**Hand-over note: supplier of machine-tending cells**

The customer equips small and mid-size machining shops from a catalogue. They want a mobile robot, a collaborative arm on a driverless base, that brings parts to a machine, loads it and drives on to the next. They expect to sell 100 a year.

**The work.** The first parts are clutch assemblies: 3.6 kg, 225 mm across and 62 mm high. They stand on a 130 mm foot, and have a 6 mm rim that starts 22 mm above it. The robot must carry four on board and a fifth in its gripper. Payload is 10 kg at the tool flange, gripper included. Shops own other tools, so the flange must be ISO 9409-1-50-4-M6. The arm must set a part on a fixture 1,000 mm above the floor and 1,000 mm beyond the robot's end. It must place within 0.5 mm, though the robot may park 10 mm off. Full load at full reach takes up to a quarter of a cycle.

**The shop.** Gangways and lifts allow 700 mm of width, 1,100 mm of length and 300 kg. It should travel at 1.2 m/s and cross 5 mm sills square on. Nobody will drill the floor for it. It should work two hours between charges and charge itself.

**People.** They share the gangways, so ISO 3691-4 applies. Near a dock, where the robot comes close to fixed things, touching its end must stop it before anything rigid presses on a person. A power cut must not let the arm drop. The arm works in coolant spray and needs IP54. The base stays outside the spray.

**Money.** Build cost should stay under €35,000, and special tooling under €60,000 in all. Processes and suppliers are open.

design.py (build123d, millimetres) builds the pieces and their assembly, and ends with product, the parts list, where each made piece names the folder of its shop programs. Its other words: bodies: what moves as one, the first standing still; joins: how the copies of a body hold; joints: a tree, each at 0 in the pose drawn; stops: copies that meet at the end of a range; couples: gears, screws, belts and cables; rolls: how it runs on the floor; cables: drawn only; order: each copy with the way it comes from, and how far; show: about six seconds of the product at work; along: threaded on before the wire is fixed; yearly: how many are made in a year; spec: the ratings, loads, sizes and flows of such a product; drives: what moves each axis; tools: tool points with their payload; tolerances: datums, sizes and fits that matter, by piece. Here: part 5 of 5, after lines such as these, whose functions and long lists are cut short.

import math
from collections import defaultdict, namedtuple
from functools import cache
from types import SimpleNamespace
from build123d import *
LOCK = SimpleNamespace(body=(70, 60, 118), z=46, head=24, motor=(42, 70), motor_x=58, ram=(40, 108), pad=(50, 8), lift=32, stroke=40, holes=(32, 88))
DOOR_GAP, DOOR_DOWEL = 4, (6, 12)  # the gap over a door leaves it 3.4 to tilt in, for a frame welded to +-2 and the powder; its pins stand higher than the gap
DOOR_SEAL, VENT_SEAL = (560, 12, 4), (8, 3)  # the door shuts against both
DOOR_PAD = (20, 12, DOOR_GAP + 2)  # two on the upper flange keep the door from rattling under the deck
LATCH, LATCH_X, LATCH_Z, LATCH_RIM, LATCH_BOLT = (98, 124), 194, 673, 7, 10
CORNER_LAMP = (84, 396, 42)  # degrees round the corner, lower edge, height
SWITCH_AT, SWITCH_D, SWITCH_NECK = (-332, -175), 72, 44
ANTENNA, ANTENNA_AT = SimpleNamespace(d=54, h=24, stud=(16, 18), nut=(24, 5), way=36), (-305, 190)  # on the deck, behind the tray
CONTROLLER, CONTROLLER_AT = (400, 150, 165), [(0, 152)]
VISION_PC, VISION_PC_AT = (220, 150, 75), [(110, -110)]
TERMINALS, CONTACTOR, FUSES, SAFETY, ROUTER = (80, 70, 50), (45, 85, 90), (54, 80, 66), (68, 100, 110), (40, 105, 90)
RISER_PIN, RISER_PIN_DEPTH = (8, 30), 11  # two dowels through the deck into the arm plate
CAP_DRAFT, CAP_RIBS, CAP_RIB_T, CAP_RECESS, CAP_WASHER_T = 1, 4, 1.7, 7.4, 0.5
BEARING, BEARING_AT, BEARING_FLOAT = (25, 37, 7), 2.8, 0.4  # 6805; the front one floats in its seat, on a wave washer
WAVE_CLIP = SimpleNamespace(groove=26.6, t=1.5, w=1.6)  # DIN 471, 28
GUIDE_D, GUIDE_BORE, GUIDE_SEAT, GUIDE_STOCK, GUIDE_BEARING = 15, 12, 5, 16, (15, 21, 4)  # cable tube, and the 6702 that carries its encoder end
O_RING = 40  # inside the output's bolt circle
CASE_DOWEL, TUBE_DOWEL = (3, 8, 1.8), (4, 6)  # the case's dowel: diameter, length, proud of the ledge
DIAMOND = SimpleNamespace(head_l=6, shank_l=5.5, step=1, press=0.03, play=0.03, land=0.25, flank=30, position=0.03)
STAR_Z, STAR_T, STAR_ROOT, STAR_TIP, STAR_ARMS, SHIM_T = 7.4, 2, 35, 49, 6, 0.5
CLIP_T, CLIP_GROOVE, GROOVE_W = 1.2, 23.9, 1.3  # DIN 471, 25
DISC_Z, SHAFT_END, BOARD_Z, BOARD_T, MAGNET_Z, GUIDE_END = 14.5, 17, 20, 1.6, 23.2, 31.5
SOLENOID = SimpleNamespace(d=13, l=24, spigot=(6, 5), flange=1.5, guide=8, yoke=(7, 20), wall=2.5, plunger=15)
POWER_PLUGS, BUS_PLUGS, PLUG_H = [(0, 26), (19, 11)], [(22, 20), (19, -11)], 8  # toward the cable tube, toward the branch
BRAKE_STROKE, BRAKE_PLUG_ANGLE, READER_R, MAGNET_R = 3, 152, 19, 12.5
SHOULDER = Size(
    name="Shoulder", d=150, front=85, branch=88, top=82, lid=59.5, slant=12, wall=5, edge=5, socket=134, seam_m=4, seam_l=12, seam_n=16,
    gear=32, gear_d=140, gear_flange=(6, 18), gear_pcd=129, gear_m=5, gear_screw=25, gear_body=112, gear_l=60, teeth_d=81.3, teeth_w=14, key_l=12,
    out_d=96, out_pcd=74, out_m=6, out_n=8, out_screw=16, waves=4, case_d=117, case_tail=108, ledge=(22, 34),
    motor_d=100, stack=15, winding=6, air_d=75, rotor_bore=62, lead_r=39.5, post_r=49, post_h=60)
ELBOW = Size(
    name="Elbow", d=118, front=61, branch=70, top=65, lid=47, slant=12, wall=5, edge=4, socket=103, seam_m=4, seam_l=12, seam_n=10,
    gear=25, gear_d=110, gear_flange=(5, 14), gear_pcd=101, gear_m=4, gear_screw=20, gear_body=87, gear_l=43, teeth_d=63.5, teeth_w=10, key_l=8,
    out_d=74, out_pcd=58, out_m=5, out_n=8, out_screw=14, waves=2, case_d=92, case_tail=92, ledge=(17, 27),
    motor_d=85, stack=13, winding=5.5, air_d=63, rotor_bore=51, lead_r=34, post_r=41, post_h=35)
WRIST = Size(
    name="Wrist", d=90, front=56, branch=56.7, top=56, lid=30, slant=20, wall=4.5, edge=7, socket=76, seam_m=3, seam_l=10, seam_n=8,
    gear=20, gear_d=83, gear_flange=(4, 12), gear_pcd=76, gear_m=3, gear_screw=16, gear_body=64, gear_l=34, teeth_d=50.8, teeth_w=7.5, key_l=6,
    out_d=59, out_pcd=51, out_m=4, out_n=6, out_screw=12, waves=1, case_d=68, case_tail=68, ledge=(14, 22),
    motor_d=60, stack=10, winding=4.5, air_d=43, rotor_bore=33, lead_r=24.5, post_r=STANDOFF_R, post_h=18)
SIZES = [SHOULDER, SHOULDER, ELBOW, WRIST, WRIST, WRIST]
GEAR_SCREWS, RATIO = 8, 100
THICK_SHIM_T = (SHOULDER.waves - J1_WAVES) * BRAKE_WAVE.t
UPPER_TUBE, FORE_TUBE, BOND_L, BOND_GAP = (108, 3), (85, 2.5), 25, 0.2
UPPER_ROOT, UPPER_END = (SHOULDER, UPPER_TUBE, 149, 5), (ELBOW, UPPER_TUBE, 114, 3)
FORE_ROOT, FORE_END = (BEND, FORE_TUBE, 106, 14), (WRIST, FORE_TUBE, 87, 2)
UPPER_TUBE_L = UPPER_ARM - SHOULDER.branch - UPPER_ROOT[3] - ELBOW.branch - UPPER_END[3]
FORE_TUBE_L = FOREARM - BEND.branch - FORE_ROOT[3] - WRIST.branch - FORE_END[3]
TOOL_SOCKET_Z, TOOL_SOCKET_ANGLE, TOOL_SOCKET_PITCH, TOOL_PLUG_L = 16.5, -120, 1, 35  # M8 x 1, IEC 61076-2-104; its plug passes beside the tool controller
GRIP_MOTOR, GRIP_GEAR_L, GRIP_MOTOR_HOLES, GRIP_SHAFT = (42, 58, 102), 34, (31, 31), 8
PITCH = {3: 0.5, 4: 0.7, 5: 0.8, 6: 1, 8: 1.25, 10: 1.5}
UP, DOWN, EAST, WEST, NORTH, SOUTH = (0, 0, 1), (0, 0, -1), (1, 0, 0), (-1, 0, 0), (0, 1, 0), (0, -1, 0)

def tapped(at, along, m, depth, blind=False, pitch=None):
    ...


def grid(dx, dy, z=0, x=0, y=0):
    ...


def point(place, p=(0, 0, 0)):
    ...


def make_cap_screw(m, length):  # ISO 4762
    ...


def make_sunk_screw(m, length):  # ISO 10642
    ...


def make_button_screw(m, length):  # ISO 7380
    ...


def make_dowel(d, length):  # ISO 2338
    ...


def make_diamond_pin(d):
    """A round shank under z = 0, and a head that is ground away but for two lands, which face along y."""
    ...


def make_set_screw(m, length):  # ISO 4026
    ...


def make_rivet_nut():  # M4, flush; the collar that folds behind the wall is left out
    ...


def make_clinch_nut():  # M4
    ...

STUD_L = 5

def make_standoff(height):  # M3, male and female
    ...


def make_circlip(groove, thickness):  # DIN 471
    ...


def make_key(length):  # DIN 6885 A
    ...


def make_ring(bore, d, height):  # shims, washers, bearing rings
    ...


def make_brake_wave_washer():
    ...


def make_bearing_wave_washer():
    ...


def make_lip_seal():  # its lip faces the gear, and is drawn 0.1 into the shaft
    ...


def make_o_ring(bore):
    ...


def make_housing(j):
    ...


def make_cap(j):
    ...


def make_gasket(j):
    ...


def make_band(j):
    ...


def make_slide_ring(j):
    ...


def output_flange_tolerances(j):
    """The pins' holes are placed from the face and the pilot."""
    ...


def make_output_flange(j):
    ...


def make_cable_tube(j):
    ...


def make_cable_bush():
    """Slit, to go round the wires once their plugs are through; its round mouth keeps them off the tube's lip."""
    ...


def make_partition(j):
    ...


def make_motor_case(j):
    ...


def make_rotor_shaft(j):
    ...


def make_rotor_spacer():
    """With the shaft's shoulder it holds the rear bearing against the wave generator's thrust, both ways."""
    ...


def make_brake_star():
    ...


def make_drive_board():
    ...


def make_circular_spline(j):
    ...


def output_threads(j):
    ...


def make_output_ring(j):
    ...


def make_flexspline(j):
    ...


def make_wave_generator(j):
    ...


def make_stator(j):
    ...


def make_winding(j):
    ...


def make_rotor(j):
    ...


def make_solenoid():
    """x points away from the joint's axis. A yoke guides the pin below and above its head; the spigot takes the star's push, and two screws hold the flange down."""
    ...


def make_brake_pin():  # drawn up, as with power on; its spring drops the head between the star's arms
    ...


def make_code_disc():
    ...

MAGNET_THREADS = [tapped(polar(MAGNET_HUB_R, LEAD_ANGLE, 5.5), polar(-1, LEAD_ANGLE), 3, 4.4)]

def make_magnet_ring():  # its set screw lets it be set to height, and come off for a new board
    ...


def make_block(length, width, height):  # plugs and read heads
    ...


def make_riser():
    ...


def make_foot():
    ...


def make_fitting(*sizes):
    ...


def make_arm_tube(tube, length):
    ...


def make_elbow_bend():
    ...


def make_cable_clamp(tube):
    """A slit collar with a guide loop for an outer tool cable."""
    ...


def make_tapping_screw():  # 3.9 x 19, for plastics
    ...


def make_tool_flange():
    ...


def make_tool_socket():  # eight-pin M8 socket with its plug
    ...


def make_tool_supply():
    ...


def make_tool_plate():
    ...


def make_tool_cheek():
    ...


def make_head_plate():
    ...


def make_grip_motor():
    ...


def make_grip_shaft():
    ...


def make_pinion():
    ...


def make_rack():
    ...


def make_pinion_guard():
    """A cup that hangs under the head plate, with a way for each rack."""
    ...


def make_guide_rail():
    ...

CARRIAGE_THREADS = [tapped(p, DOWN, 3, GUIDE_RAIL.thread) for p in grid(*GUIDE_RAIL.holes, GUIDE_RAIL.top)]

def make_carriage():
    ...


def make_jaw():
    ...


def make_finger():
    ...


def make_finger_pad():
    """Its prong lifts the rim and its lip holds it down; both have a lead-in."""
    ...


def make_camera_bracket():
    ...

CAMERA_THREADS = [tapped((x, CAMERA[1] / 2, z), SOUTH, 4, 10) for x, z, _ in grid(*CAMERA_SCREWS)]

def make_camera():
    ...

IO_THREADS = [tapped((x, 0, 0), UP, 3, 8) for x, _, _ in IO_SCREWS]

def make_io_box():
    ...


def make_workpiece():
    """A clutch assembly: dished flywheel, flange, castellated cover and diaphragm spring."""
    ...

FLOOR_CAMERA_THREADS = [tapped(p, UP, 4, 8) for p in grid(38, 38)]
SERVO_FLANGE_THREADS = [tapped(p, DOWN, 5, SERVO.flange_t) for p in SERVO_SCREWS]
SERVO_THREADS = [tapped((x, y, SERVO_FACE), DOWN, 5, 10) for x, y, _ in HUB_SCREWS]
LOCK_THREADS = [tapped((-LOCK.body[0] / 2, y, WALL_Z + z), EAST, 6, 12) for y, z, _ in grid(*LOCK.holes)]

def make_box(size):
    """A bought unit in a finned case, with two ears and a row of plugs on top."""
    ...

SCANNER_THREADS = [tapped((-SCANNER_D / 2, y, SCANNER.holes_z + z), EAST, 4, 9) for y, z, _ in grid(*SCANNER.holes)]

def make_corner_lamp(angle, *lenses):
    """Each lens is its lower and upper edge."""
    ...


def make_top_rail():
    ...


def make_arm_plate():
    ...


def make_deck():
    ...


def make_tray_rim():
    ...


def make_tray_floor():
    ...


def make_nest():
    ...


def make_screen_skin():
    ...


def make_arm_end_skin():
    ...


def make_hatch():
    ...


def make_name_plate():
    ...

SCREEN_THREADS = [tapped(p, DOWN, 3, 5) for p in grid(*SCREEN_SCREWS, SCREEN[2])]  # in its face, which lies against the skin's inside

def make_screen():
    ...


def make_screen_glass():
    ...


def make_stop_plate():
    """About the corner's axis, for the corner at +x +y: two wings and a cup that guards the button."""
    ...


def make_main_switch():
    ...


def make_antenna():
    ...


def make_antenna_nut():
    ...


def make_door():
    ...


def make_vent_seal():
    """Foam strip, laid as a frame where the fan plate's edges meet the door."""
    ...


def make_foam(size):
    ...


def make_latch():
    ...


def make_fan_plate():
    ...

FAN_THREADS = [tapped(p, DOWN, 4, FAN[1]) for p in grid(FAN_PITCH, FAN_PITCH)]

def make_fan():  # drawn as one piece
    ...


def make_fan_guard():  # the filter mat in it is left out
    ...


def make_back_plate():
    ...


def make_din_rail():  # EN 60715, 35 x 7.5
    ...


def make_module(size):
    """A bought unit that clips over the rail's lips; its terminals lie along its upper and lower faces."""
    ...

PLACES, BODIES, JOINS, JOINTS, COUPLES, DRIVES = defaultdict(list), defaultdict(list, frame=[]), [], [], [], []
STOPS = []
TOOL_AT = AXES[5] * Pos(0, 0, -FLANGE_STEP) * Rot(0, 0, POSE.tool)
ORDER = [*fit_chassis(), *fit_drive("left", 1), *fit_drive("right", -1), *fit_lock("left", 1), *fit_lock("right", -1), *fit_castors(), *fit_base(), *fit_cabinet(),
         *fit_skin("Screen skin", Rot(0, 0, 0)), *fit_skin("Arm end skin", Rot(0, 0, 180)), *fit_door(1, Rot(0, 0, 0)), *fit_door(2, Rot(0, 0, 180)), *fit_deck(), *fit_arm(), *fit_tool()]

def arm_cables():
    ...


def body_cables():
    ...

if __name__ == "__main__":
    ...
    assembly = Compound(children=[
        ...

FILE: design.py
        *[place * make_top_rail() for place in PLACES["Top rail"]],  # Top rail
        *[place * make_arm_plate() for place in PLACES["Arm plate"]],  # Arm plate
        *[place * make_cap_screw(10, 90) for place in PLACES["Cabinet bolt"]],  # Cabinet bolt
        *[place * make_box(CONTROLLER) for place in PLACES["Arm controller"]],  # Arm controller
        *[place * make_box(VISION_PC) for place in PLACES["Vision computer"]],  # Vision computer
        *[place * make_cap_screw(4, 6) for place in PLACES["Floor screw"]],  # Floor screw
        *[place * make_dowel(*DOOR_DOWEL) for place in PLACES["Door pin"]],  # Door pin
        *[place * make_rivet_nut() for place in PLACES["Rivet nut"]],  # Rivet nut
        *[place * make_back_plate() for place in PLACES["Back plate"]],  # Back plate
        *[place * make_din_rail() for place in PLACES["Mounting rail"]],  # Mounting rail
        *[place * make_module(TERMINALS) for place in PLACES["Terminal block"]],  # Terminal block
        *[place * make_module(CONTACTOR) for place in PLACES["Contactor"]],  # Contactor
        *[place * make_module(FUSES) for place in PLACES["Fuse block"]],  # Fuse block
        *[place * make_module(SAFETY) for place in PLACES["Safety controller"]],  # Safety controller
        *[place * make_module(ROUTER) for place in PLACES["Router"]],  # Router
        *[place * make_fan() for place in PLACES["Fan"]],  # Fan
        *[place * make_fan_plate() for place in PLACES["Fan plate"]],  # Fan plate
        *[place * make_fan_guard() for place in PLACES["Fan guard"]],  # Fan guard
        *[place * make_button_screw(4, 16) for place in PLACES["Fan screw"]],  # Fan screw
        *[place * make_screen_skin() for place in PLACES["Screen skin"]],  # Screen skin
        *[place * make_arm_end_skin() for place in PLACES["Arm end skin"]],  # Arm end skin
        *[place * make_clinch_nut() for place in PLACES["Clinch nut"]],  # Clinch nut
        *[place * make_corner_lamp(CORNER_LAMP[0], (CORNER_LAMP[1], sum(CORNER_LAMP[1:]))) for place in PLACES["Corner lamp"]],  # Corner lamp
        *[place * make_stop_plate() for place in PLACES["Stop plate"]],  # Stop plate
        *[place * make_screen() for place in PLACES["Touchscreen"]],  # Touchscreen
        *[place * make_screen_glass() for place in PLACES["Touchscreen glass"]],  # Touchscreen glass
        *[place * make_button_screw(3, 6) for place in PLACES["Screen screw"]],  # Screen screw
        *[place * make_name_plate() for place in PLACES["Name plate"]],  # Name plate
        *[place * make_hatch() for place in PLACES["Hatch"]],  # Hatch
        *[place * make_sunk_screw(4, 10) for place in PLACES["Hatch screw"]],  # Hatch screw
        *[place * make_door() for place in PLACES["Door"]],  # Door
        *[place * make_foam(DOOR_SEAL) for place in PLACES["Door seal"]],  # Door seal
        *[place * make_vent_seal() for place in PLACES["Vent seal"]],  # Vent seal
        *[place * make_foam(DOOR_PAD) for place in PLACES["Door pad"]],  # Door pad
        *[place * make_latch() for place in PLACES["Door latch"]],  # Door latch
        *[place * make_dowel(LATCH_BOLT, 56) for place in PLACES["Door latch bolt"]],  # Door latch bolt
        *[place * make_deck() for place in PLACES["Deck"]],  # Deck
        *[place * make_sunk_screw(4, 20) for place in PLACES["Deck screw"]],  # Deck screw
        *[place * make_main_switch() for place in PLACES["Main switch"]],  # Main switch
        *[place * make_ring(SWITCH_NECK, 56, 8) for place in PLACES["Main switch nut"]],  # Main switch nut
        *[place * make_antenna() for place in PLACES["Antenna"]],  # Antenna
        *[place * make_antenna_nut() for place in PLACES["Antenna nut"]],  # Antenna nut
        *[place * make_tray_floor() for place in PLACES["Tray floor"]],  # Tray floor
        *[place * make_tray_rim() for place in PLACES["Tray rim"]],  # Tray rim
        *[place * make_nest() for place in PLACES["Nest"]],  # Nest
        *[place * make_sunk_screw(5, 35) for place in PLACES["Nest screw"]],  # Nest screw
        *[place * make_workpiece() for place in PLACES["Workpiece"]],  # Workpiece
        *[place * make_riser() for place in PLACES["Riser"]],  # Riser
        *[place * make_dowel(*RISER_PIN) for place in PLACES["Riser pin"]],  # Riser pin
        *[place * make_cap_screw(10, 70) for place in PLACES["Riser bolt"]],  # Riser bolt
        *[place * make_dowel(8, 20) for place in PLACES["Foot pin"]],  # Foot pin
        *[place * make_foot() for place in PLACES["Foot"]],  # Foot
        *[place * make_cap_screw(8, 30) for place in PLACES["Foot bolt"]],  # Foot bolt
        *[place * make_housing(SHOULDER) for place in PLACES["Shoulder housing"]],  # Shoulder housing
        *[place * make_cap(SHOULDER) for place in PLACES["Shoulder cap"]],  # Shoulder cap
        *[place * make_gasket(SHOULDER) for place in PLACES["Shoulder cap gasket"]],  # Shoulder cap gasket
        *[place * make_motor_case(SHOULDER) for place in PLACES["Shoulder motor case"]],  # Shoulder motor case
        *[place * make_partition(SHOULDER) for place in PLACES["Shoulder partition"]],  # Shoulder partition
        *[place * make_rotor_shaft(SHOULDER) for place in PLACES["Shoulder rotor shaft"]],  # Shoulder rotor shaft
        *[place * make_output_flange(SHOULDER) for place in PLACES["Shoulder output flange"]],  # Shoulder output flange
        *[place * make_cable_tube(SHOULDER) for place in PLACES["Shoulder cable tube"]],  # Shoulder cable tube
        *[place * make_slide_ring(SHOULDER) for place in PLACES["Shoulder slide ring"]],  # Shoulder slide ring
        *[place * make_band(SHOULDER) for place in PLACES["Shoulder band"]],  # Shoulder band
        *[place * make_band(SHOULDER) for place in PLACES["Foot band"]],  # Foot band
        *[place * make_circular_spline(SHOULDER) for place in PLACES["Shoulder circular spline"]],  # Shoulder circular spline
        *[place * make_output_ring(SHOULDER) for place in PLACES["Shoulder crossed roller ring"]],  # Shoulder crossed roller ring
        *[place * make_flexspline(SHOULDER) for place in PLACES["Shoulder flexspline"]],  # Shoulder flexspline
        *[place * make_wave_generator(SHOULDER) for place in PLACES["Shoulder wave generator"]],  # Shoulder wave generator
        *[place * make_key(SHOULDER.key_l) for place in PLACES["Shoulder generator key"]],  # Shoulder generator key
        *[place * make_stator(SHOULDER) for place in PLACES["Shoulder stator"]],  # Shoulder stator
        *[place * make_winding(SHOULDER) for place in PLACES["Shoulder winding"]],  # Shoulder winding
        *[place * make_rotor(SHOULDER) for place in PLACES["Shoulder rotor"]],  # Shoulder rotor
        *[place * make_cap_screw(SHOULDER.gear_m, SHOULDER.gear_screw) for place in PLACES["Shoulder gear screw"]],  # Shoulder gear screw
        *[place * make_cap_screw(SHOULDER.out_m, SHOULDER.out_screw) for place in PLACES["Shoulder flange screw"]],  # Shoulder flange screw
        *[place * make_diamond_pin(SHOULDER.out_m) for place in PLACES["Shoulder flange dowel"]],  # Shoulder flange dowel
        *[place * make_standoff(SHOULDER.post_h) for place in PLACES["Shoulder cap post"]],  # Shoulder cap post
        *[place * make_housing(ELBOW) for place in PLACES["Elbow housing"]],  # Elbow housing
        *[place * make_cap(ELBOW) for place in PLACES["Elbow cap"]],  # Elbow cap
        *[place * make_gasket(ELBOW) for place in PLACES["Elbow cap gasket"]],  # Elbow cap gasket
        *[place * make_motor_case(ELBOW) for place in PLACES["Elbow motor case"]],  # Elbow motor case
        *[place * make_partition(ELBOW) for place in PLACES["Elbow partition"]],  # Elbow partition
        *[place * make_rotor_shaft(ELBOW) for place in PLACES["Elbow rotor shaft"]],  # Elbow rotor shaft
        *[place * make_output_flange(ELBOW) for place in PLACES["Elbow output flange"]],  # Elbow output flange
        *[place * make_cable_tube(ELBOW) for place in PLACES["Elbow cable tube"]],  # Elbow cable tube
        *[place * make_slide_ring(ELBOW) for place in PLACES["Elbow slide ring"]],  # Elbow slide ring
        *[place * make_band(ELBOW) for place in PLACES["Elbow band"]],  # Elbow band
        *[place * make_circular_spline(ELBOW) for place in PLACES["Elbow circular spline"]],  # Elbow circular spline
        *[place * make_output_ring(ELBOW) for place in PLACES["Elbow crossed roller ring"]],  # Elbow crossed roller ring
        *[place * make_flexspline(ELBOW) for place in PLACES["Elbow flexspline"]],  # Elbow flexspline
        *[place * make_wave_generator(ELBOW) for place in PLACES["Elbow wave generator"]],  # Elbow wave generator
        *[place * make_key(ELBOW.key_l) for place in PLACES["Elbow generator key"]],  # Elbow generator key
        *[place * make_stator(ELBOW) for place in PLACES["Elbow stator"]],  # Elbow stator
        *[place * make_winding(ELBOW) for place in PLACES["Elbow winding"]],  # Elbow winding
        *[place * make_rotor(ELBOW) for place in PLACES["Elbow rotor"]],  # Elbow rotor
        *[place * make_cap_screw(ELBOW.gear_m, ELBOW.gear_screw) for place in PLACES["Elbow gear screw"]],  # Elbow gear screw
        *[place * make_cap_screw(ELBOW.out_m, ELBOW.out_screw) for place in PLACES["Elbow flange screw"]],  # Elbow flange screw
        *[place * make_diamond_pin(ELBOW.out_m) for place in PLACES["Elbow flange dowel"]],  # Elbow flange dowel
        *[place * make_standoff(ELBOW.post_h) for place in PLACES["Elbow cap post"]],  # Elbow cap post
        *[place * make_housing(WRIST) for place in PLACES["Wrist housing"]],  # Wrist housing
        *[place * make_cap(WRIST) for place in PLACES["Wrist cap"]],  # Wrist cap
        *[place * make_gasket(WRIST) for place in PLACES["Wrist cap gasket"]],  # Wrist cap gasket
        *[place * make_motor_case(WRIST) for place in PLACES["Wrist motor case"]],  # Wrist motor case
        *[place * make_partition(WRIST) for place in PLACES["Wrist partition"]],  # Wrist partition
        *[place * make_rotor_shaft(WRIST) for place in PLACES["Wrist rotor shaft"]],  # Wrist rotor shaft
        *[place * make_output_flange(WRIST) for place in PLACES["Wrist output flange"]],  # Wrist output flange
        *[place * make_cable_tube(WRIST) for place in PLACES["Wrist cable tube"]],  # Wrist cable tube
        *[place * make_slide_ring(WRIST) for place in PLACES["Wrist slide ring"]],  # Wrist slide ring
        *[place * make_band(WRIST) for place in PLACES["Wrist band"]],  # Wrist band
        *[place * make_band(WRIST) for place in PLACES["Tool band"]],  # Tool band
        *[place * make_circular_spline(WRIST) for place in PLACES["Wrist circular spline"]],  # Wrist circular spline
        *[place * make_output_ring(WRIST) for place in PLACES["Wrist crossed roller ring"]],  # Wrist crossed roller ring
        *[place * make_flexspline(WRIST) for place in PLACES["Wrist flexspline"]],  # Wrist flexspline
        *[place * make_wave_generator(WRIST) for place in PLACES["Wrist wave generator"]],  # Wrist wave generator
        *[place * make_key(WRIST.key_l) for place in PLACES["Wrist generator key"]],  # Wrist generator key
        *[place * make_stator(WRIST) for place in PLACES["Wrist stator"]],  # Wrist stator
        *[place * make_winding(WRIST) for place in PLACES["Wrist winding"]],  # Wrist winding
        *[place * make_rotor(WRIST) for place in PLACES["Wrist rotor"]],  # Wrist rotor
        *[place * make_cap_screw(WRIST.gear_m, WRIST.gear_screw) for place in PLACES["Wrist gear screw"]],  # Wrist gear screw
        *[place * make_cap_screw(WRIST.out_m, WRIST.out_screw) for place in PLACES["Wrist flange screw"]],  # Wrist flange screw
        *[place * make_diamond_pin(WRIST.out_m) for place in PLACES["Wrist flange dowel"]],  # Wrist flange dowel
        *[place * make_standoff(WRIST.post_h) for place in PLACES["Wrist cap post"]],  # Wrist cap post
        *[place * make_ring(BEARING[0], 28.8, BEARING[2]) for place in PLACES["Bearing inner ring"]],  # Bearing inner ring
        *[place * make_ring(28.9, *BEARING[1:]) for place in PLACES["Bearing outer ring"]],  # Bearing outer ring
        *[place * make_bearing_wave_washer() for place in PLACES["Bearing wave washer"]],  # Bearing wave washer
        *[place * make_ring(GUIDE_BEARING[0], 17.9, GUIDE_BEARING[2]) for place in PLACES["Tube bearing inner ring"]],  # Tube bearing inner ring
        *[place * make_ring(18, *GUIDE_BEARING[1:]) for place in PLACES["Tube bearing outer ring"]],  # Tube bearing outer ring
        *[place * make_lip_seal() for place in PLACES["Lip seal"]],  # Lip seal
        *[place * make_dowel(*CASE_DOWEL[:2]) for place in PLACES["Case dowel"]],  # Case dowel
        *[place * make_rotor_spacer() for place in PLACES["Rotor spacer"]],  # Rotor spacer
        *[place * make_circlip(CLIP_GROOVE, CLIP_T) for place in PLACES["Circlip"]],  # Circlip
        *[place * make_circlip(WAVE_CLIP.groove, WAVE_CLIP.t) for place in PLACES["Generator circlip"]],  # Generator circlip
        *[place * make_ring(BEARING[0], 35, SHIM_T) for place in PLACES["Brake shim"]],  # Brake shim
        *[place * make_ring(BEARING[0], 35, THICK_SHIM_T) for place in PLACES["Thick brake shim"]],  # Thick brake shim
        *[place * make_brake_star() for place in PLACES["Brake star"]],  # Brake star
        *[place * make_brake_wave_washer() for place in PLACES["Brake wave washer"]],  # Brake wave washer
        *[place * make_o_ring(O_RING) for place in PLACES["Flange O-ring"]],  # Flange O-ring
        *[place * make_solenoid() for place in PLACES["Brake solenoid"]],  # Brake solenoid
        *[place * make_brake_pin() for place in PLACES["Brake pin"]],  # Brake pin
        *[place * make_cap_screw(3, 8) for place in PLACES["Solenoid screw"]],  # Solenoid screw
        *[place * make_code_disc() for place in PLACES["Motor code disc"]],  # Motor code disc
        *[place * make_magnet_ring() for place in PLACES["Output magnet ring"]],  # Output magnet ring
        *[place * make_set_screw(3, 4) for place in PLACES["Magnet ring screw"]],  # Magnet ring screw
        *[place * make_standoff(BOARD_Z) for place in PLACES["Standoff"]],  # Standoff
        *[place * make_drive_board() for place in PLACES["Drive board"]],  # Drive board
        *[place * make_cap_screw(3, 6) for place in PLACES["Board screw"]],  # Board screw
        *[place * make_ring(3.2, 7, CAP_WASHER_T) for place in PLACES["Cap washer"]],  # Cap washer
        *[place * make_cap_screw(3, 8) for place in PLACES["Cap screw"]],  # Cap screw
        *[place * make_block(10.2, 5.2, PLUG_H) for place in PLACES["Power plug"]],  # Power plug
        *[place * make_block(9, 5, PLUG_H) for place in PLACES["Bus plug"]],  # Bus plug
        *[place * make_block(13, 5, 7) for place in PLACES["Motor plug"]],  # Motor plug
        *[place * make_block(6, 4, 6) for place in PLACES["Brake plug"]],  # Brake plug
        *[place * make_block(5, 4, 2) for place in PLACES["Motor read head"]],  # Motor read head
        *[place * make_block(4, 4, 1.1) for place in PLACES["Output read head"]],  # Output read head
        *[place * make_cable_bush() for place in PLACES["Cable bush"]],  # Cable bush
        *[place * make_sunk_screw(4, 12) for place in PLACES["Seam screw M4"]],  # Seam screw M4
        *[place * make_sunk_screw(3, 10) for place in PLACES["Seam screw M3"]],  # Seam screw M3
        *[place * make_arm_tube(UPPER_TUBE, UPPER_TUBE_L) for place in PLACES["Upper arm tube"]],  # Upper arm tube
        *[place * make_arm_tube(FORE_TUBE, FORE_TUBE_L) for place in PLACES["Forearm tube"]],  # Forearm tube
        *[place * make_dowel(*TUBE_DOWEL) for place in PLACES["Tube dowel"]],  # Tube dowel
        *[place * make_fitting(*UPPER_ROOT) for place in PLACES["Upper arm root fitting"]],  # Upper arm root fitting
        *[place * make_fitting(*UPPER_END) for place in PLACES["Upper arm end fitting"]],  # Upper arm end fitting
        *[place * make_cable_clamp(UPPER_TUBE) for place in PLACES["Upper arm cable clamp"]],  # Upper arm cable clamp
        *[place * make_fitting(*FORE_ROOT) for place in PLACES["Forearm root fitting"]],  # Forearm root fitting
        *[place * make_fitting(*FORE_END) for place in PLACES["Forearm end fitting"]],  # Forearm end fitting
        *[place * make_cable_clamp(FORE_TUBE) for place in PLACES["Forearm cable clamp"]],  # Forearm cable clamp
        *[place * make_tapping_screw() for place in PLACES["Clamp screw"]],  # Clamp screw
        *[place * make_elbow_bend() for place in PLACES["Elbow bend"]],  # Elbow bend
        *[place * make_tool_flange() for place in PLACES["Tool flange"]],  # Tool flange
        *[place * make_tool_supply() for place in PLACES["Tool supply"]],  # Tool supply
        *[place * make_cap_screw(3, 6) for place in PLACES["Supply screw"]],  # Supply screw
        *[place * make_tool_socket() for place in PLACES["Tool socket"]],  # Tool socket
        *[place * make_dowel(6, 12) for place in PLACES["Tool pin"]],  # Tool pin
        *[place * make_tool_plate() for place in PLACES["Tool plate"]],  # Tool plate
        *[place * make_cap_screw(6, 20) for place in PLACES["Tool bolt"]],  # Tool bolt
        *[place * make_tool_cheek() for place in PLACES["Tool cheek"]],  # Tool cheek
        *[place * make_cap_screw(4, 20) for place in PLACES["Tool screw"]],  # Tool screw
        *[place * make_io_box() for place in PLACES["Tool controller"]],  # Tool controller
        *[place * make_cap_screw(3, 16) for place in PLACES["Tool controller screw"]],  # Tool controller screw
        *[place * make_camera() for place in PLACES["Camera"]],  # Camera
        *[place * make_camera_bracket() for place in PLACES["Camera bracket"]],  # Camera bracket
        *[place * make_cap_screw(4, 16) for place in PLACES["Bracket screw"]],  # Bracket screw
        *[place * make_head_plate() for place in PLACES["Head plate"]],  # Head plate
        *[place * make_sunk_screw(4, 16) for place in PLACES["Head screw"]],  # Head screw
        *[place * make_grip_motor() for place in PLACES["Gripper motor"]],  # Gripper motor
        *[place * make_grip_shaft() for place in PLACES["Gripper motor shaft"]],  # Gripper motor shaft
        *[place * make_pinion() for place in PLACES["Pinion"]],  # Pinion
        *[place * make_rack() for place in PLACES["Rack"]],  # Rack
        *[place * make_guide_rail() for place in PLACES["Guide rail"]],  # Guide rail
        *[place * make_carriage() for place in PLACES["Carriage"]],  # Carriage
        *[place * make_cap_screw(3, 10) for place in PLACES["Rail screw"]],  # Rail screw
        *[place * make_cap_screw(3, 8) for place in PLACES["Carriage screw"]],  # Carriage screw
        *[place * make_pinion_guard() for place in PLACES["Pinion guard"]],  # Pinion guard
        *[place * make_cap_screw(4, 14) for place in PLACES["Short tool screw"]],  # Short tool screw
        *[place * make_jaw() for place in PLACES["Jaw"]],  # Jaw
        *[place * make_finger() for place in PLACES["Finger"]],  # Finger
        *[place * make_sunk_screw(4, 14) for place in PLACES["Finger screw"]],  # Finger screw
        *[place * make_finger_pad() for place in PLACES["Finger pad"]],  # Finger pad
        *[place * make_cap_screw(4, 16) for place in PLACES["Pad screw"]],  # Pad screw
    ])

STEEL, SHEET_STEEL, SHAFT_STEEL, ALUMINIUM, SHEET_ALUMINIUM = "mild steel S235", "steel DC01", "alloy steel 42CrMo4", "aluminium 6061-T6", "aluminium 5052-H32"
STAINLESS, CASTING, NYLON, ACETAL, RUBBER, FOAM = "stainless steel 304", "aluminium A356", "PA12", "acetal (POM)", "rubber NBR", "foam"  # closed-cell nitrile rubber
GEARS = {j: f"strain wave reducer, hollow unit {j.gear} with crossed roller bearing and keyed generator, {RATIO} to 1, {rated} N m, {peak} N m peak" for j, rated, peak in ((SHOULDER, 137, 333), (ELBOW, 67, 157), (WRIST, 40, 82))}
MOTORS = {j: f"frameless torque motor {j.motor_d} x {j.stack}, bore {j.rotor_bore}, 48 V, {rated} N m, {peak} N m peak" for j, rated, peak in ((SHOULDER, 2.4, 6.7), (ELBOW, 1.4, 3.9), (WRIST, 0.5, 1.4))}
WAVE_WASHER = "wave spring washer 25.4 x 34, strip 0.6, three waves, nesting, free height 2.6, 255 N at 1.3"
TUBE_BEARING = "ball bearing 6702-ZZ, 15 x 21 x 4"
SWIVEL_CASTOR = "castor that swivels, 128 high, with a nylon wheel of 100 x 32, for 150 kg"
WHEEL_SERVO = "servo motor 48 V 400 W with encoder, 24 V spring brake with a second release input, and flange planetary gearbox 15 to 1"
FLOOR_LOCK = f"linear actuator for floor locks, 24 V 25 W, with driver, force cut-off, end switches and hand drive: guided ram with polyurethane sole, self-locking screw, stroke {LOCK.stroke}, pushes 500 N, holds 3 kN"
GRIPPER_MOTOR = "servo motor 24 V 60 W with encoder, brake and planetary gearbox 50 to 1, 4.5 N m"
PROFILE_RAIL = "profile rail miniature 12, 164 long, with two carriages, 2.84 kN"
BRAKE_SOLENOID = f"tubular pull solenoid {SOLENOID.d} x {SOLENOID.l} on a flanged yoke, with sprung locking pin, stroke {BRAKE_STROKE}, 12 V 2 W, 48 V for pulses of 50 ms"
CHARGE_PLATE, TOUCHSCREEN = "charging contact plate, two poles, 60 V 40 A", "touchscreen 10 inch for fitting behind a panel, with threads in the face of its frame, 24 V 8 W"
PUSH_BUTTON, KEY_SWITCH, STOP_BUTTON = "push button 22 mm, 1 NO", "key selector switch 22 mm, 2 NO", "mushroom emergency stop for a 22 mm hole, head 30, twist release, 2 NC"
RELEASE_SWITCH = "flush key switch 22 mm, 2 NO, key comes out only when off"
PADDLE_LATCH, MAIN_SWITCH = "clip-in paddle latch with sprung bolt", "rotary battery switch, two poles, 60 V 100 A"
DIAMOND_PINS = {j: f"diamond locating pin, hardened and ground, head {j.out_m - DIAMOND.play:g} x {DIAMOND.head_l}, press-fit shank {j.out_m - DIAMOND.step + DIAMOND.press:g} x {DIAMOND.shank_l}" for j in SIZES}
PUCK_ANTENNA = "puck antenna 2.4 and 5 GHz, M16 stud, with 1 m of coaxial lead and SMA plug"
BUTTON_THREAD = [{"male": True, "d": 22, "pitch": 1.5, "from": [0, 0, -13], "to": [0, 0, -0.5]}]
BUTTON_NUT = [{"male": False, "d": 22, "pitch": 1.5, "from": [0, 0, 0], "to": [0, 0, 6]}]


def made(folder, material, finish, **more):
    return {"folder": folder, "material": material, "finish": finish, **more}


def bought(what, material, finish, grams, **more):
    return {"bought": what, "material": material, "finish": finish, "grams": grams, **more}


def threads(holes):
    return [{"male": False, "d": h.d, "pitch": h.pitch, "from": h.at, "to": tuple(Vector(h.at) + Vector(h.along) * h.depth)} for h in holes]


def standoff_threads(height):
    return threads([tapped((0, 0, height), DOWN, 3, 8)]) + [{"male": True, "d": 3, "pitch": PITCH[3], "from": [0, 0, 0], "to": [0, 0, -STUD_L]}]


product = {
    "name": "Mobile manipulator: 10 kg collaborative arm on a laser-navigated base",
    "yearly": 100,
    "pieces": {
        "Chassis floor": made("chassis_floor", STEEL, "#77797c paint"),
        "Battery runner": made("battery_runner", STEEL, "#77797c paint"),
        "Battery guide": made("battery_guide", STEEL, "#77797c paint"),
        "Cross wall": made("cross_wall", STEEL, "#77797c paint"),
        "Bay post": made("bay_post", STEEL, "#77797c paint"),
        "Cover post": made("cover_post", STEEL, "#77797c paint"),
        "Pivot cheek": made("pivot_cheek", STEEL, "#77797c paint"),
        "Chassis deck": made("chassis_deck", STEEL, "#77797c paint"),
        "Post": made("post", STEEL, "#77797c paint"),
        "Castor block": made("castor_block", ALUMINIUM, "aluminium"),
        "Castor plate": bought(SWIVEL_CASTOR, "zinc steel", "zinc steel", 295),
        "Castor fork": bought(SWIVEL_CASTOR, "zinc steel", "zinc steel", 304),
        "Castor wheel": bought(SWIVEL_CASTOR, "nylon", "grey plastic", 170),
        "Castor washer": {"bought": "ISO7089 M8"},
        "Castor screw": {"bought": "ISO4762 M8x55"},
        "Front castor screw": {"bought": "ISO4762 M8x14"},
        "Rocker": made("rocker", STEEL, "#77797c paint"),
        "Pivot boss": made("pivot_boss", STEEL, "#77797c paint"),
        "Castor pad": made("castor_pad", STEEL, "#77797c paint"),
        "Pivot bush": bought("flanged sintered bush 25 x 32 x 20, flange 39 x 3.5", "sintered bronze", "bronze", 50),
        "Pivot pin": made("pivot_pin", SHAFT_STEEL, "bright steel"),
        "Pivot screw": {"bought": "ISO4026 M4x12"},
        "Wheel servo": bought(WHEEL_SERVO, "aluminium, steel and copper", "black paint", 3100, threads=threads(SERVO_FLANGE_THREADS)),
        "Wheel servo output": bought(WHEEL_SERVO, "alloy steel", "bright steel", 320, threads=threads(SERVO_THREADS)),
        "Wheel servo screw": {"bought": "ISO4762 M5x25"},
        "Wheel hub": made("wheel_hub", ALUMINIUM, "aluminium"),
        "Tyre": bought("press-on polyurethane tyre 150 x 50, bore 120, 300 kg", "polyurethane on a steel band", "#b5442a plastic", 620),
        "Hub screw": {"bought": "ISO4762 M5x16"},
        "Floor lock": bought(FLOOR_LOCK, "aluminium, steel and copper", "black paint", 1400, threads=threads(LOCK_THREADS)),
        "Floor lock ram": bought(FLOOR_LOCK, "steel", "bright steel", 650),
        "Floor lock screw": {"bought": "ISO7380 M6x16"},
        "Floor camera": bought("code reading camera with light, 24 V 4 W", "aluminium", "black paint", 180, threads=threads(FLOOR_CAMERA_THREADS)),
        "Battery": bought("lithium iron phosphate battery 48 V 30 Ah with management board, thermistor, switched charge port and 63 A fuse, 90 A peak", "cells in a steel case", "#2d4f86 paint", 14500),
        "Battery screw": {"bought": "ISO4762 M6x12"},
        "Electronics plate": made("electronics_plate", ALUMINIUM, "aluminium"),
        "Plate screw": {"bought": "ISO4762 M6x10"},
        "Wheel drive": bought("servo drive 48 V, 12 A, 36 A peak, with 24 V logic supply, brake output on a supply of its own, brake chopper, encoder output, quick stop input and safe torque off", "aluminium", "black paint", 380),
        "Base computer": bought("navigation computer with inertial unit, 24 V 25 W", "aluminium", "grey paint", 950),
        "Converter": bought("DC converter 48 V to 24 V, 300 W, with an electronic breaker at each output", "aluminium", "aluminium", 620),
        "Unit screw": {"bought": "ISO4762 M4x8"},
        "Laser scanner": bought("safety laser scanner, 275 degrees, 24 V 4 W", "polycarbonate and aluminium", "black plastic", 450, threads=threads(SCANNER_THREADS)),
        "Scanner bracket": made("scanner_bracket", STEEL, "black paint"),
        "Scanner screw": {"bought": "ISO7380 M4x12"},
        "Sensor screw": {"bought": "ISO4762 M4x12"},
        "Contact edge": bought("hollow safety contact edge on its carrier, made to shape, two channels, 1.5 m, travel 25", "rubber EPDM", "black rubber", 750),
        "Charging cover": made("charging_cover", SHEET_STEEL, "#ececea paint"),
        "Plain cover": made("plain_cover", SHEET_STEEL, "#ececea paint"),
        "Side cover": made("side_cover", SHEET_STEEL, "#ececea paint"),
        "Cover screw": {"bought": "ISO7380 M4x8"},
        "Tail lamp": bought("red LED corner lamp 24 V 1 W", "polycarbonate", "#c0281e plastic", 18),
        "Light strip": bought("LED light strip 24 V 3 W, 430 long", "polycarbonate", "#55585c plastic", 30),
        "Charge block": bought(CHARGE_PLATE, "PA6", "#55585c plastic", 25),
        "Charge contact": bought(CHARGE_PLATE, "copper", "copper", 13),
        "Service port": bought("panel socket with flap, Ethernet and hand charger", "PA6", "#55585c plastic", 45),
        "Release switch": bought(RELEASE_SWITCH, "PA6", "chrome", 20, threads=BUTTON_THREAD),
        "Release switch nut": bought(RELEASE_SWITCH, "PA6", "grey plastic", 4, threads=BUTTON_NUT),
        "Release switch contacts": bought(RELEASE_SWITCH, "PA6", "grey plastic", 28),
        "Push button": bought(PUSH_BUTTON, "PA6", "#b9bcc0 plastic", 23, threads=BUTTON_THREAD),
        "Push button nut": bought(PUSH_BUTTON, "PA6", "grey plastic", 4, threads=BUTTON_NUT),
        "Push button contacts": bought(PUSH_BUTTON, "PA6", "grey plastic", 28),
        "Key switch": bought(KEY_SWITCH, "PA6", "chrome", 23, threads=BUTTON_THREAD),
        "Key switch nut": bought(KEY_SWITCH, "PA6", "grey plastic", 4, threads=BUTTON_NUT),
        "Key switch contacts": bought(KEY_SWITCH, "PA6", "grey plastic", 28),
        "Stop button": bought(STOP_BUTTON, "PA6", "#b01810 plastic", 23, threads=BUTTON_THREAD),
        "Stop button nut": bought(STOP_BUTTON, "PA6", "grey plastic", 4, threads=BUTTON_NUT),
        "Stop button contacts": bought(STOP_BUTTON, "PA6", "grey plastic", 28),
        "Slot liner": made("slot_liner", SHEET_ALUMINIUM, "#8d9094 paint"),
        "Liner seal": bought("self-adhesive soft foam strip 10 x 6, 20 kPa at 25 %, 1730 long", "foam", "black rubber", 10),
        "Hood lid": made("hood_lid", SHEET_ALUMINIUM, "#4a4b4d paint"),
        "Hood skirt": made("hood_skirt", SHEET_ALUMINIUM, "#4a4b4d paint"),
        "Top plate": made("top_plate", ALUMINIUM, "#a9abad paint"),
        "Spacer": made("spacer", STEEL, "blackened steel"),
        "Cable duct": made("cable_duct", ACETAL, "black plastic"),
        "Cabinet floor": made("cabinet_floor", STEEL, "#ececea paint"),
        "Bottom rail": made("bottom_rail", STEEL, "#ececea paint"),
        "Cross rail": made("cross_rail", STEEL, "#ececea paint"),
        "Upright": made("upright", STEEL, "#ececea paint"),
        "Arm upright": made("arm_upright", STEEL, "#ececea paint"),
        "Top rail": made("top_rail", STEEL, "#ececea paint"),
        "Arm plate": made("arm_plate", STEEL, "#ececea paint"),
        "Cabinet bolt": {"bought": "ISO4762 M10x90"},
        "Arm controller": bought("arm controller with computer and safety boards on their own 24 V input, and brake chopper, 48 V DC 350 W, 1500 W peak", "steel", "grey paint", 6500),
        "Vision computer": bought("fanless industrial computer with single-pair Ethernet port, 24 V 60 W", "aluminium", "black paint", 2600),
        "Floor screw": {"bought": "ISO4762 M4x6"},
        "Door pin": {"bought": "ISO2338 6x12"},
        "Rivet nut": bought("blind rivet nut M4, reduced head, sheet 0.5-3, steel", "zinc steel", "zinc steel", 1.1, threads=threads([tapped((0, 0, -5.5), DOWN, 4, 4.5)])),
        "Back plate": made("back_plate", SHEET_STEEL, "zinc steel"),
        "Mounting rail": bought("top hat rail EN 60715 35 x 7.5, 400 long", "zinc steel", "zinc steel", 150),
        "Terminal block": bought("terminal block for 48 V 63 A with a 10 A fuse, and electronic 24 V breakers of 1 to 6 A, with rail clip", "PA6", "grey plastic", 320),
        "Contactor": bought("DC contactor, two poles 63 A, coil 24 V 3 W, with rail clip", "PA6", "#d8d8d4 plastic", 480),
        "Fuse block": bought("three DC fuses 10 x 38, one 32 A and two 20 A, in a holder with rail clip", "PA6", "#d8d8d4 plastic", 190),
        "Safety controller": bought("safety controller, two channels, 28 inputs, speed monitoring of two encoders, 8 outputs of 2 A with delay, 2 two-pole outputs of 2 A, 24 V 6 W, with rail clip", "PA6", "#f2c200 plastic", 380),
        "Router": bought("wireless router and switch with antenna socket, 24 V 6 W, with rail clip", "aluminium", "black paint", 420),
        "Fan": bought("axial fan 120 x 120 x 25, 24 V 3 W", "PBT", "black plastic", 150, threads=threads(FAN_THREADS)),
        "Fan plate": made("fan_plate", SHEET_ALUMINIUM, "black paint"),
        "Fan guard": bought("finger guard with filter mat, 120 x 120, holes 105", "PA6", "black plastic", 45),
        "Fan screw": {"bought": "ISO7380 M4x16"},
        "Screen skin": made("screen_skin", SHEET_STEEL, "#ececea paint"),
        "Arm end skin": made("arm_end_skin", SHEET_STEEL, "#ececea paint"),
        "Clinch nut": {"bought": "CLINCH M4"},
        "Corner lamp": bought("white LED corner lamp 24 V 2 W", "polycarbonate", "#f6f6f2 plastic", 26),
        "Stop plate": made("stop_plate", NYLON, "#f5c400 plastic"),
        "Button cup": made("button_cup", NYLON, "black plastic"),
        "Touchscreen": bought(TOUCHSCREEN, "ABS", "#3b3c3e plastic", 950, threads=threads(SCREEN_THREADS)),
        "Touchscreen glass": bought(TOUCHSCREEN, "glass", "#86b4c4 plastic", 120),
        "Screen screw": {"bought": "ISO7380 M3x6"},
        "Name plate": made("name_plate", SHEET_ALUMINIUM, "#8fb4d6 paint"),
        "Hatch": made("hatch", SHEET_ALUMINIUM, "#ececea paint"),
        "Hatch screw": {"bought": "ISO10642 M4x10", "finish": "stainless steel"},
        "Door": made("door", SHEET_STEEL, "#ececea paint"),
        "Door seal": bought("self-adhesive soft foam strip 12 x 4, 20 kPa at 25 %, 560 long", "foam", "black rubber", 3),
        "Vent seal": bought("self-adhesive soft foam strip 8 x 3, 20 kPa at 25 %, 1310 long", "foam", "black rubber", 3),
        "Door pad": bought("self-adhesive soft foam pad 20 x 12 x 6", "foam", "black rubber", 0.2),
        "Door latch": bought(PADDLE_LATCH, "PA6", "#333436 plastic", 190),
        "Door latch bolt": bought(PADDLE_LATCH, "zinc steel", "zinc steel", 34),
        "Deck": made("deck", ALUMINIUM, "#d9dadb paint"),
        "Deck screw": {"bought": "ISO10642 M4x20"},
        "Main switch": bought(MAIN_SWITCH, "PA6", "#2b2b2c plastic", 210, threads=[{"male": True, "d": SWITCH_NECK, "pitch": 1.5, "from": [0, 0, -20], "to": [0, 0, 0]}]),
        "Main switch nut": bought(MAIN_SWITCH, "PA6", "black plastic", 10, threads=[{"male": False, "d": SWITCH_NECK, "pitch": 1.5, "from": [0, 0, 0], "to": [0, 0, 8]}]),
        "Antenna": bought(PUCK_ANTENNA, "ASA on a zinc base", "black plastic", 90, threads=[{"male": True, "d": ANTENNA.stud[0], "pitch": 1.5, "from": [0, 0, -ANTENNA.stud[1]], "to": [0, 0, 0]}]),
        "Antenna nut": bought(PUCK_ANTENNA, "brass", "nickel", 7, threads=[{"male": False, "d": ANTENNA.stud[0], "pitch": 1.5, "from": [0, 0, 0], "to": [0, 0, ANTENNA.nut[1]]}]),
        "Tray floor": made("tray_floor", SHEET_ALUMINIUM, "#d9dadb paint"),

        "Tray rim": made("tray_rim", SHEET_ALUMINIUM, "#d9dadb paint"),
        "Nest": made("nest", ACETAL, "black plastic"),
        "Nest screw": {"bought": "ISO10642 M5x35"},
        "Workpiece": bought("workpiece: clutch assembly, 225 across", "steel", "#5d5853 paint", 3600, prop=True),
        "Riser": made("riser", ALUMINIUM, "aluminium"),
        "Riser pin": {"bought": "ISO2338 8x30"},
        "Riser bolt": {"bought": "ISO4762 M10x70"},
        "Foot pin": {"bought": "ISO2338 8x20"},
        "Foot": made("foot", ALUMINIUM, "aluminium"),
        "Foot bolt": {"bought": "ISO4762 M8x30"},
        "Shoulder housing": made("shoulder_housing", CASTING, "#3b3c3e paint"),
        "Shoulder cap": made("shoulder_cap", "PC-ABS", "#4d8399 plastic"),
        "Shoulder cap gasket": made("shoulder_cap_gasket", FOAM, "black rubber"),
        "Shoulder motor case": made("shoulder_motor_case", ALUMINIUM, "aluminium"),
        "Shoulder partition": made("shoulder_partition", ALUMINIUM, "aluminium"),
        "Shoulder rotor shaft": made("shoulder_rotor_shaft", SHAFT_STEEL, "bright steel"),
        "Shoulder output flange": made("shoulder_output_flange", ALUMINIUM, "aluminium"),
        "Shoulder cable tube": made("shoulder_cable_tube", ALUMINIUM, "aluminium"),
        "Shoulder slide ring": made("shoulder_slide_ring", ACETAL, "#d0d0d0 plastic"),
        "Shoulder band": made("shoulder_band", RUBBER, "#303132 rubber"),
        "Foot band": made("shoulder_band", RUBBER, "#bfc1c3 rubber"),
        "Shoulder circular spline": bought(GEARS[SHOULDER], "ductile iron and bearing steel", "grey steel", 1900),
        "Shoulder crossed roller ring": bought(GEARS[SHOULDER], "bearing steel", "bright steel", 850, threads=threads(output_threads(SHOULDER))),
        "Shoulder flexspline": bought(GEARS[SHOULDER], "alloy steel", "bright steel", 140),
        "Shoulder wave generator": bought(GEARS[SHOULDER], "bearing steel", "bright steel", 330),
        "Shoulder generator key": bought("parallel key DIN6885 A 3 x 3 x 12, steel C45", "steel C45", "bright steel", 0.8),
        "Shoulder stator": bought(MOTORS[SHOULDER], "laminated silicon steel", "steel", 255),
        "Shoulder winding": bought(MOTORS[SHOULDER], "copper, potted", "copper", 125),
        "Shoulder rotor": bought(MOTORS[SHOULDER], "steel ring with neodymium magnets", "nickel", 177),
        "Shoulder gear screw": {"bought": "ISO4762 M5x25"},
        "Shoulder flange screw": {"bought": "ISO4762 M6x16"},
        "Shoulder flange dowel": bought(DIAMOND_PINS[SHOULDER], "hardened steel", "bright steel", 1.7),
        "Shoulder cap post": bought("male-female hexagon standoff M3 x 60 + 5", "brass", "brass", 13, threads=standoff_threads(SHOULDER.post_h)),
        "Elbow housing": made("elbow_housing", CASTING, "#3b3c3e paint"),
        "Elbow cap": made("elbow_cap", "PC-ABS", "#4d8399 plastic"),
        "Elbow cap gasket": made("elbow_cap_gasket", FOAM, "black rubber"),
        "Elbow motor case": made("elbow_motor_case", ALUMINIUM, "aluminium"),
        "Elbow partition": made("elbow_partition", ALUMINIUM, "aluminium"),
        "Elbow rotor shaft": made("elbow_rotor_shaft", SHAFT_STEEL, "bright steel"),
        "Elbow output flange": made("elbow_output_flange", ALUMINIUM, "aluminium"),
        "Elbow cable tube": made("elbow_cable_tube", ALUMINIUM, "aluminium"),
        "Elbow slide ring": made("elbow_slide_ring", ACETAL, "#d0d0d0 plastic"),
        "Elbow band": made("elbow_band", RUBBER, "#303132 rubber"),
        "Elbow circular spline": bought(GEARS[ELBOW], "ductile iron and bearing steel", "grey steel", 900),
        "Elbow crossed roller ring": bought(GEARS[ELBOW], "bearing steel", "bright steel", 350, threads=threads(output_threads(ELBOW))),
        "Elbow flexspline": bought(GEARS[ELBOW], "alloy steel", "bright steel", 70),
        "Elbow wave generator": bought(GEARS[ELBOW], "bearing steel", "bright steel", 150),
        "Elbow generator key": bought("parallel key DIN6885 A 3 x 3 x 8, steel C45", "steel C45", "bright steel", 0.5),
        "Elbow stator": bought(MOTORS[ELBOW], "laminated silicon steel", "steel", 164),
        "Elbow winding": bought(MOTORS[ELBOW], "copper, potted", "copper", 84),
        "Elbow rotor": bought(MOTORS[ELBOW], "steel ring with neodymium magnets", "nickel", 120),
        "Elbow gear screw": {"bought": "ISO4762 M4x20"},
        "Elbow flange screw": {"bought": "ISO4762 M5x14"},
        "Elbow flange dowel": bought(DIAMOND_PINS[ELBOW], "hardened steel", "bright steel", 1.1),
        "Elbow cap post": bought("male-female hexagon standoff M3 x 35 + 5", "brass", "brass", 7, threads=standoff_threads(ELBOW.post_h)),
        "Wrist housing": made("wrist_housing", CASTING, "#3b3c3e paint"),
        "Wrist cap": made("wrist_cap", "PC-ABS", "#4d8399 plastic"),
        "Wrist cap gasket": made("wrist_cap_gasket", FOAM, "black rubber"),
        "Wrist motor case": made("wrist_motor_case", ALUMINIUM, "aluminium"),
        "Wrist partition": made("wrist_partition", ALUMINIUM, "aluminium"),
        "Wrist rotor shaft": made("wrist_rotor_shaft", SHAFT_STEEL, "bright steel"),
        "Wrist output flange": made("wrist_output_flange", ALUMINIUM, "aluminium"),
        "Wrist cable tube": made("wrist_cable_tube", ALUMINIUM, "aluminium"),
        "Wrist slide ring": made("wrist_slide_ring", ACETAL, "#d0d0d0 plastic"),
        "Wrist band": made("wrist_band", RUBBER, "#303132 rubber"),
        "Tool band": made("wrist_band", RUBBER, "#bfc1c3 rubber"),
        "Wrist circular spline": bought(GEARS[WRIST], "ductile iron and bearing steel", "grey steel", 335),
        "Wrist crossed roller ring": bought(GEARS[WRIST], "bearing steel", "bright steel", 160, threads=threads(output_threads(WRIST))),
        "Wrist flexspline": bought(GEARS[WRIST], "alloy steel", "bright steel", 35),
        "Wrist wave generator": bought(GEARS[WRIST], "bearing steel", "bright steel", 62),
        "Wrist generator key": bought("parallel key DIN6885 A 3 x 3 x 6, steel C45", "steel C45", "bright steel", 0.4),
        "Wrist stator": bought(MOTORS[WRIST], "laminated silicon steel", "steel", 66),
        "Wrist winding": bought(MOTORS[WRIST], "copper, potted", "copper", 36),
        "Wrist rotor": bought(MOTORS[WRIST], "steel ring with neodymium magnets", "nickel", 45),
        "Wrist gear screw": {"bought": "ISO4762 M3x16"},
        "Wrist flange screw": {"bought": "ISO4762 M4x12"},
        "Wrist flange dowel": bought(DIAMOND_PINS[WRIST], "hardened steel", "bright steel", 0.7),
        "Wrist cap post": bought("male-female hexagon standoff M3 x 18 + 5", "brass", "brass", 3.6, threads=standoff_threads(WRIST.post_h)),
        "Bearing inner ring": {"bought": "BEARING 6805"},
        "Bearing outer ring": {"bought": "BEARING 6805"},
        "Bearing wave washer": bought("wave spring washer for a 37 bearing, 32 x 36.6, strip 0.4, three waves, free height 2.4, 25 N at 1", "spring steel", "blackened spring steel", 0.8, flexible=True),
        "Tube bearing inner ring": bought(TUBE_BEARING, "bearing steel", "bright steel", 1.6),
        "Tube bearing outer ring": bought(TUBE_BEARING, "bearing steel", "bright steel", 2),
        "Lip seal": bought("rotary shaft seal 30 x 37 x 4, single lip without spring, for grease", "rubber NBR", "black rubber", 3),
        "Case dowel": {"bought": "ISO2338 3x8"},
        "Rotor spacer": made("rotor_spacer", STEEL, "blackened steel"),
        "Circlip": bought("shaft circlip DIN 471 25 x 1.2, groove 23.9 x 1.3", "spring steel", "blackened spring steel", 1.8),
        "Generator circlip": bought("shaft circlip DIN 471 28 x 1.5, groove 26.6 x 1.6", "spring steel", "blackened spring steel", 2.7),
        "Brake shim": bought("shim ring 25 x 35 x 0.5, steel, DIN 988", "steel", "steel", 1.8),
        "Thick brake shim": bought("shim ring 25 x 35 x 1.2, steel, DIN 988", "steel", "steel", 4.4),
        "Brake star": made("brake_star", "steel C45", "blackened steel"),
        "Brake wave washer": bought(WAVE_WASHER, "spring steel", "blackened spring steel", 1.9, flexible=True),
        "Flange O-ring": {"bought": "ORING 40x1.5"},
        "Brake solenoid": bought(BRAKE_SOLENOID, "steel and copper", "zinc steel", 28),
        "Brake pin": bought(BRAKE_SOLENOID, "hardened steel", "bright steel", 6),
        "Solenoid screw": {"bought": "ISO4762 M3x8"},
        "Motor code disc": bought("optical code disc 44 on a hub, bore 25, 2048 lines", "stainless steel", "chrome", 7),
        "Output magnet ring": bought("absolute magnet ring 29 on a hub, bore 15, 19 bit", "aluminium and bonded ferrite", "black plastic", 9, threads=threads(MAGNET_THREADS)),
        "Magnet ring screw": {"bought": "ISO4026 M3x4"},
        "Standoff": bought("male-female hexagon standoff M3 x 20 + 5", "brass", "brass", 4, threads=standoff_threads(BOARD_Z)),
        "Drive board": made("drive_board", "FR4", "green"),
        "Board screw": {"bought": "ISO4762 M3x6"},
        "Cap washer": {"bought": "NYLON M3"},
        "Cap screw": {"bought": "ISO4762 M3x8"},
        "Power plug": bought("keyed power plug and socket, two poles, 30 A", "PA6", "#f2c200 plastic", 2),
        "Bus plug": bought("keyed bus plug and socket, three poles", "PA6", "white plastic", 1),
        "Motor plug": bought("keyed motor plug and socket, three poles, 30 A", "PA6", "#f2c200 plastic", 2),
        "Brake plug": bought("keyed brake plug and socket, two poles", "PA6", "white plastic", 0.5),
        "Motor read head": bought("reflective optical encoder head, 3.3 V", "epoxy", "black plastic", 0.1),
        "Output read head": bought("absolute magnetic encoder head, 3.3 V", "epoxy", "black plastic", 0.1),
        "Cable bush": bought("slit nylon clip bush for cables 10 x 12 x 8, flange 15", "PA6", "black plastic", 0.5),
        "Seam screw M4": {"bought": "ISO10642 M4x12"},
        "Seam screw M3": {"bought": "ISO10642 M3x10"},
        "Upper arm tube": made("upper_arm_tube", ALUMINIUM, "aluminium"),
        "Forearm tube": made("forearm_tube", ALUMINIUM, "aluminium"),
        "Tube dowel": {"bought": "ISO2338 4x6"},
        "Upper arm root fitting": made("upper_arm_root_fitting", ALUMINIUM, "aluminium"),
        "Upper arm end fitting": made("upper_arm_end_fitting", ALUMINIUM, "aluminium"),
        "Upper arm cable clamp": made("upper_arm_cable_clamp", NYLON, "black plastic"),
        "Forearm root fitting": made("forearm_root_fitting", ALUMINIUM, "aluminium"),
        "Forearm end fitting": made("forearm_end_fitting", ALUMINIUM, "aluminium"),
        "Forearm cable clamp": made("forearm_cable_clamp", NYLON, "black plastic"),
        "Clamp screw": {"bought": "TAPPING 3.9x19"},
        "Elbow bend": made("elbow_bend", CASTING, "#3b3c3e paint"),
        "Tool flange": made("tool_flange", ALUMINIUM, "aluminium"),
        "Tool supply": bought("DC converter 36 to 75 V in, 24 V 3 A out, with input fuse and current limit", "potted, on an aluminium base", "black plastic", 20),
        "Supply screw": {"bought": "ISO4762 M3x6"},
        "Tool socket": bought("eight-pin M8 socket with straight plug, 30 V, 1.5 A a pin", "brass", "black plastic", 12, threads=[{"male": True, "d": 8, "pitch": TOOL_SOCKET_PITCH, "from": [0, 0, -9], "to": [0, 0, 0]}]),
        "Tool pin": {"bought": "ISO2338 6x12"},
        "Tool plate": made("tool_plate", ALUMINIUM, "aluminium"),
        "Tool bolt": {"bought": "ISO4762 M6x20"},
        "Tool cheek": made("tool_cheek", ALUMINIUM, "aluminium"),
        "Tool screw": {"bought": "ISO4762 M4x20"},
        "Tool controller": bought("tool controller with servo drive and single-pair Ethernet port, 24 V 72 W", "aluminium", "#b4b6b8 paint", 110, threads=threads(IO_THREADS)),
        "Tool controller screw": {"bought": "ISO4762 M3x16"},
        "Camera": bought("stereo camera with light and Ethernet, 24 V 8 W", "aluminium", "#333436 paint", 520, threads=threads(CAMERA_THREADS)),
        "Camera bracket": made("camera_bracket", ALUMINIUM, "black paint"),
        "Bracket screw": {"bought": "ISO4762 M4x16"},
        "Head plate": made("head_plate", ALUMINIUM, "aluminium"),
        "Head screw": {"bought": "ISO10642 M4x16"},
        "Gripper motor": bought(GRIPPER_MOTOR, "aluminium, steel and copper", "#a9abad paint", 720, threads=threads([tapped(p, UP, 4, 9) for p in grid(*GRIP_MOTOR_HOLES)])),
        "Gripper motor shaft": bought(GRIPPER_MOTOR, "alloy steel", "bright steel", 17),
        "Pinion": made("pinion", "steel C45", "blackened steel"),
        "Rack": made("rack", "steel C45", "blackened steel"),
        "Guide rail": bought(PROFILE_RAIL, "stainless steel", "bright steel", 107),
        "Carriage": bought(PROFILE_RAIL, "stainless steel", "#3b3c3e plastic", 34, threads=threads(CARRIAGE_THREADS)),
        "Rail screw": {"bought": "ISO4762 M3x10"},
        "Carriage screw": {"bought": "ISO4762 M3x8"},
        "Pinion guard": made("pinion_guard", NYLON, "black plastic"),
        "Short tool screw": {"bought": "ISO4762 M4x14"},
        "Jaw": made("jaw", ALUMINIUM, "aluminium"),
        "Finger": made("finger", ALUMINIUM, "aluminium"),
        "Finger screw": {"bought": "ISO10642 M4x14"},
        "Finger pad": made("finger_pad", STAINLESS, "bright steel"),
        "Pad screw": {"bought": "ISO4762 M4x16"},
    },
    "bodies": dict(BODIES),
    "joins": JOINS,  # screws in the arm, the tool and the wheel drives go in with threadlocker; sealant closes the forearm's root seam, which has no band
    "joints": JOINTS,
    "stops": STOPS,
    "couples": COUPLES,
    # With 10 kg at full reach J2 and J3 work between their rated and peak torque: the controller allows that for a third of a cycle, and parks a waiting arm on its brakes.
    # It keeps J1 to its rated torque, and moves the arm out only when both floor locks are down.
    "drives": DRIVES,  # rated is each gear's rating for its full life
    "tools": [{"on": "Tool flange-1", "at": point(TOOL_AT), "payload_kg": 10}],  # the 10 kg include gripper and camera, 4.6 kg
    "rolls": {"along": EAST, "wheels": [["left wheel", "Tyre-1"], ["right wheel", "Tyre-2"], *[[f"castor roll {k}", f"Castor wheel-{k}"] for k in range(1, 5)]]},
    # Rails. Power, lamps, fans, key switch and push buttons have a pair of wires; every other cable outside the arm carries both poles. Cable ties are left out
    # 48 V, 90 A peak: battery (63 A fuse) - main switch - terminal block - contactor 1 - contactor 2 - fuse block, on 10 mm2. The base travels only with the arm stowed, its upper arm upright: leaning back as drawn, the elbow stands 17 beyond the contact edge.
    # The charge block (25 A) and the service port's hand charger (10 A) feed the battery's charge port, which is dead until it finds a charger.
    # 48 V drives: fuse block - arm controller (32 A fuse, 6 mm2) and each wheel drive (20 A fuse, 4 mm2; 12 A, 36 A peak).
    # 48 V arm, 25 A peak, limited by the arm controller: red and black 2.5 mm2 wires from board to board - tool supply. The grey cable beside them is the joints' and the gripper's bus.
    # Tool, 24 V, limited to 3 A: tool supply - tool socket (two pins a pole, two for the bus, two for Ethernet) - tool controller - gripper motor and camera, black cables.
    # The camera's pictures go by the green 100 Mbit line through the arm to the vision computer.
    # 24 V, 12 A, ahead of the contactors: terminal block (10 A fuse, 1.5 mm2) - converter - base computer, both wheel drives' logic, and terminal block (2.5 mm2).
    # Each 24 V lead has its own breaker, at the converter or at the terminal block: arm controller's logic 4 A, vision computer with screen 6 A, safety controller with what it feeds 6 A, base computer 3 A, the others 1 or 2 A.
    # Each joint motor: the three bridges of its drive board, orange cable (22 A peak at the shoulder). Each brake: the board's pulsed 48 V switch (0.7 A), blue cable. Both encoders: read heads on the board.
    # Each wheel servo with its brake and encoder: its wheel drive, orange cable. Floor locks (green), floor camera, tail lamps and light strips (grey): base computer. Antenna (black): router.
    # Stop buttons, scanners, contact edges and the release switch (yellow, two channels), key switch and reset button: safety controller. The base computer only reads it and asks for field sets.
    # A yellow cable from the safety controller to each wheel drive carries quick stop, both channels of safe torque off, and the only 24 V that its brake output has.
    # It brings back the wheel's encoder signals: the safety controller stops the base if a wheel runs faster than the field set allows (where only the contact edge guards 0.2 m/s, and 0.09 in a turn, which is 0.2 at the edge's corners).
    # At a stop the drives brake at 2 m/s2; after 0.8 s (at once for a contact edge) the safety controller takes off torque and brake supply and drops both contactors, whatever
    # computer or drive do (stop category 1). The spring brakes of wheels and joints then fall in, and the computers stay on.
    # The safety controller alone feeds the brakes' second input (blue), so that the robot can be pushed: while the release key is turned, the contactors are open and no edge is pressed.
    # Each floor lock gets its only 24 V (1 A, 1.7 A peak; blue) from a two-pole output of the safety controller, which opens at once at a stop. Its screw then holds, and its hand drive lifts it.
    "cables": arm_cables() + body_cables(),
    "order": ORDER,
    "tolerances": {f"{j.name} output flange": output_flange_tolerances(j) for j in SIZES},
    "show": [
        {"move": {"roll": 500}, "seconds": 1.2},
        {"move": {"left floor lock": LOCK.lift, "right floor lock": LOCK.lift}, "seconds": 0.3},
        {"move": {"J1": -95, "J2": -35, "J3": 35, "J6": -60}, "seconds": 1.6},
        {"move": {"J2": -58, "J3": 52, "J4": -6, "J5": 20}, "seconds": 1.0},
        {"move": {"grip": 76}, "seconds": 0.5},
        {"move": {"grip": 0}, "seconds": 0.5},
        {"move": {"J1": 0, "J2": 0, "J3": 0, "J4": 0, "J5": 0, "J6": 0}, "seconds": 1.6},
        {"move": {"left floor lock": 0, "right floor lock": 0}, "seconds": 0.3},
    ],
    "spec": {"grams": 240000, "volts": 48, "size": [None, 662, None]},  # the mass is an estimate: base 137 kg, cabinet 70, arm 29, tool 4
}
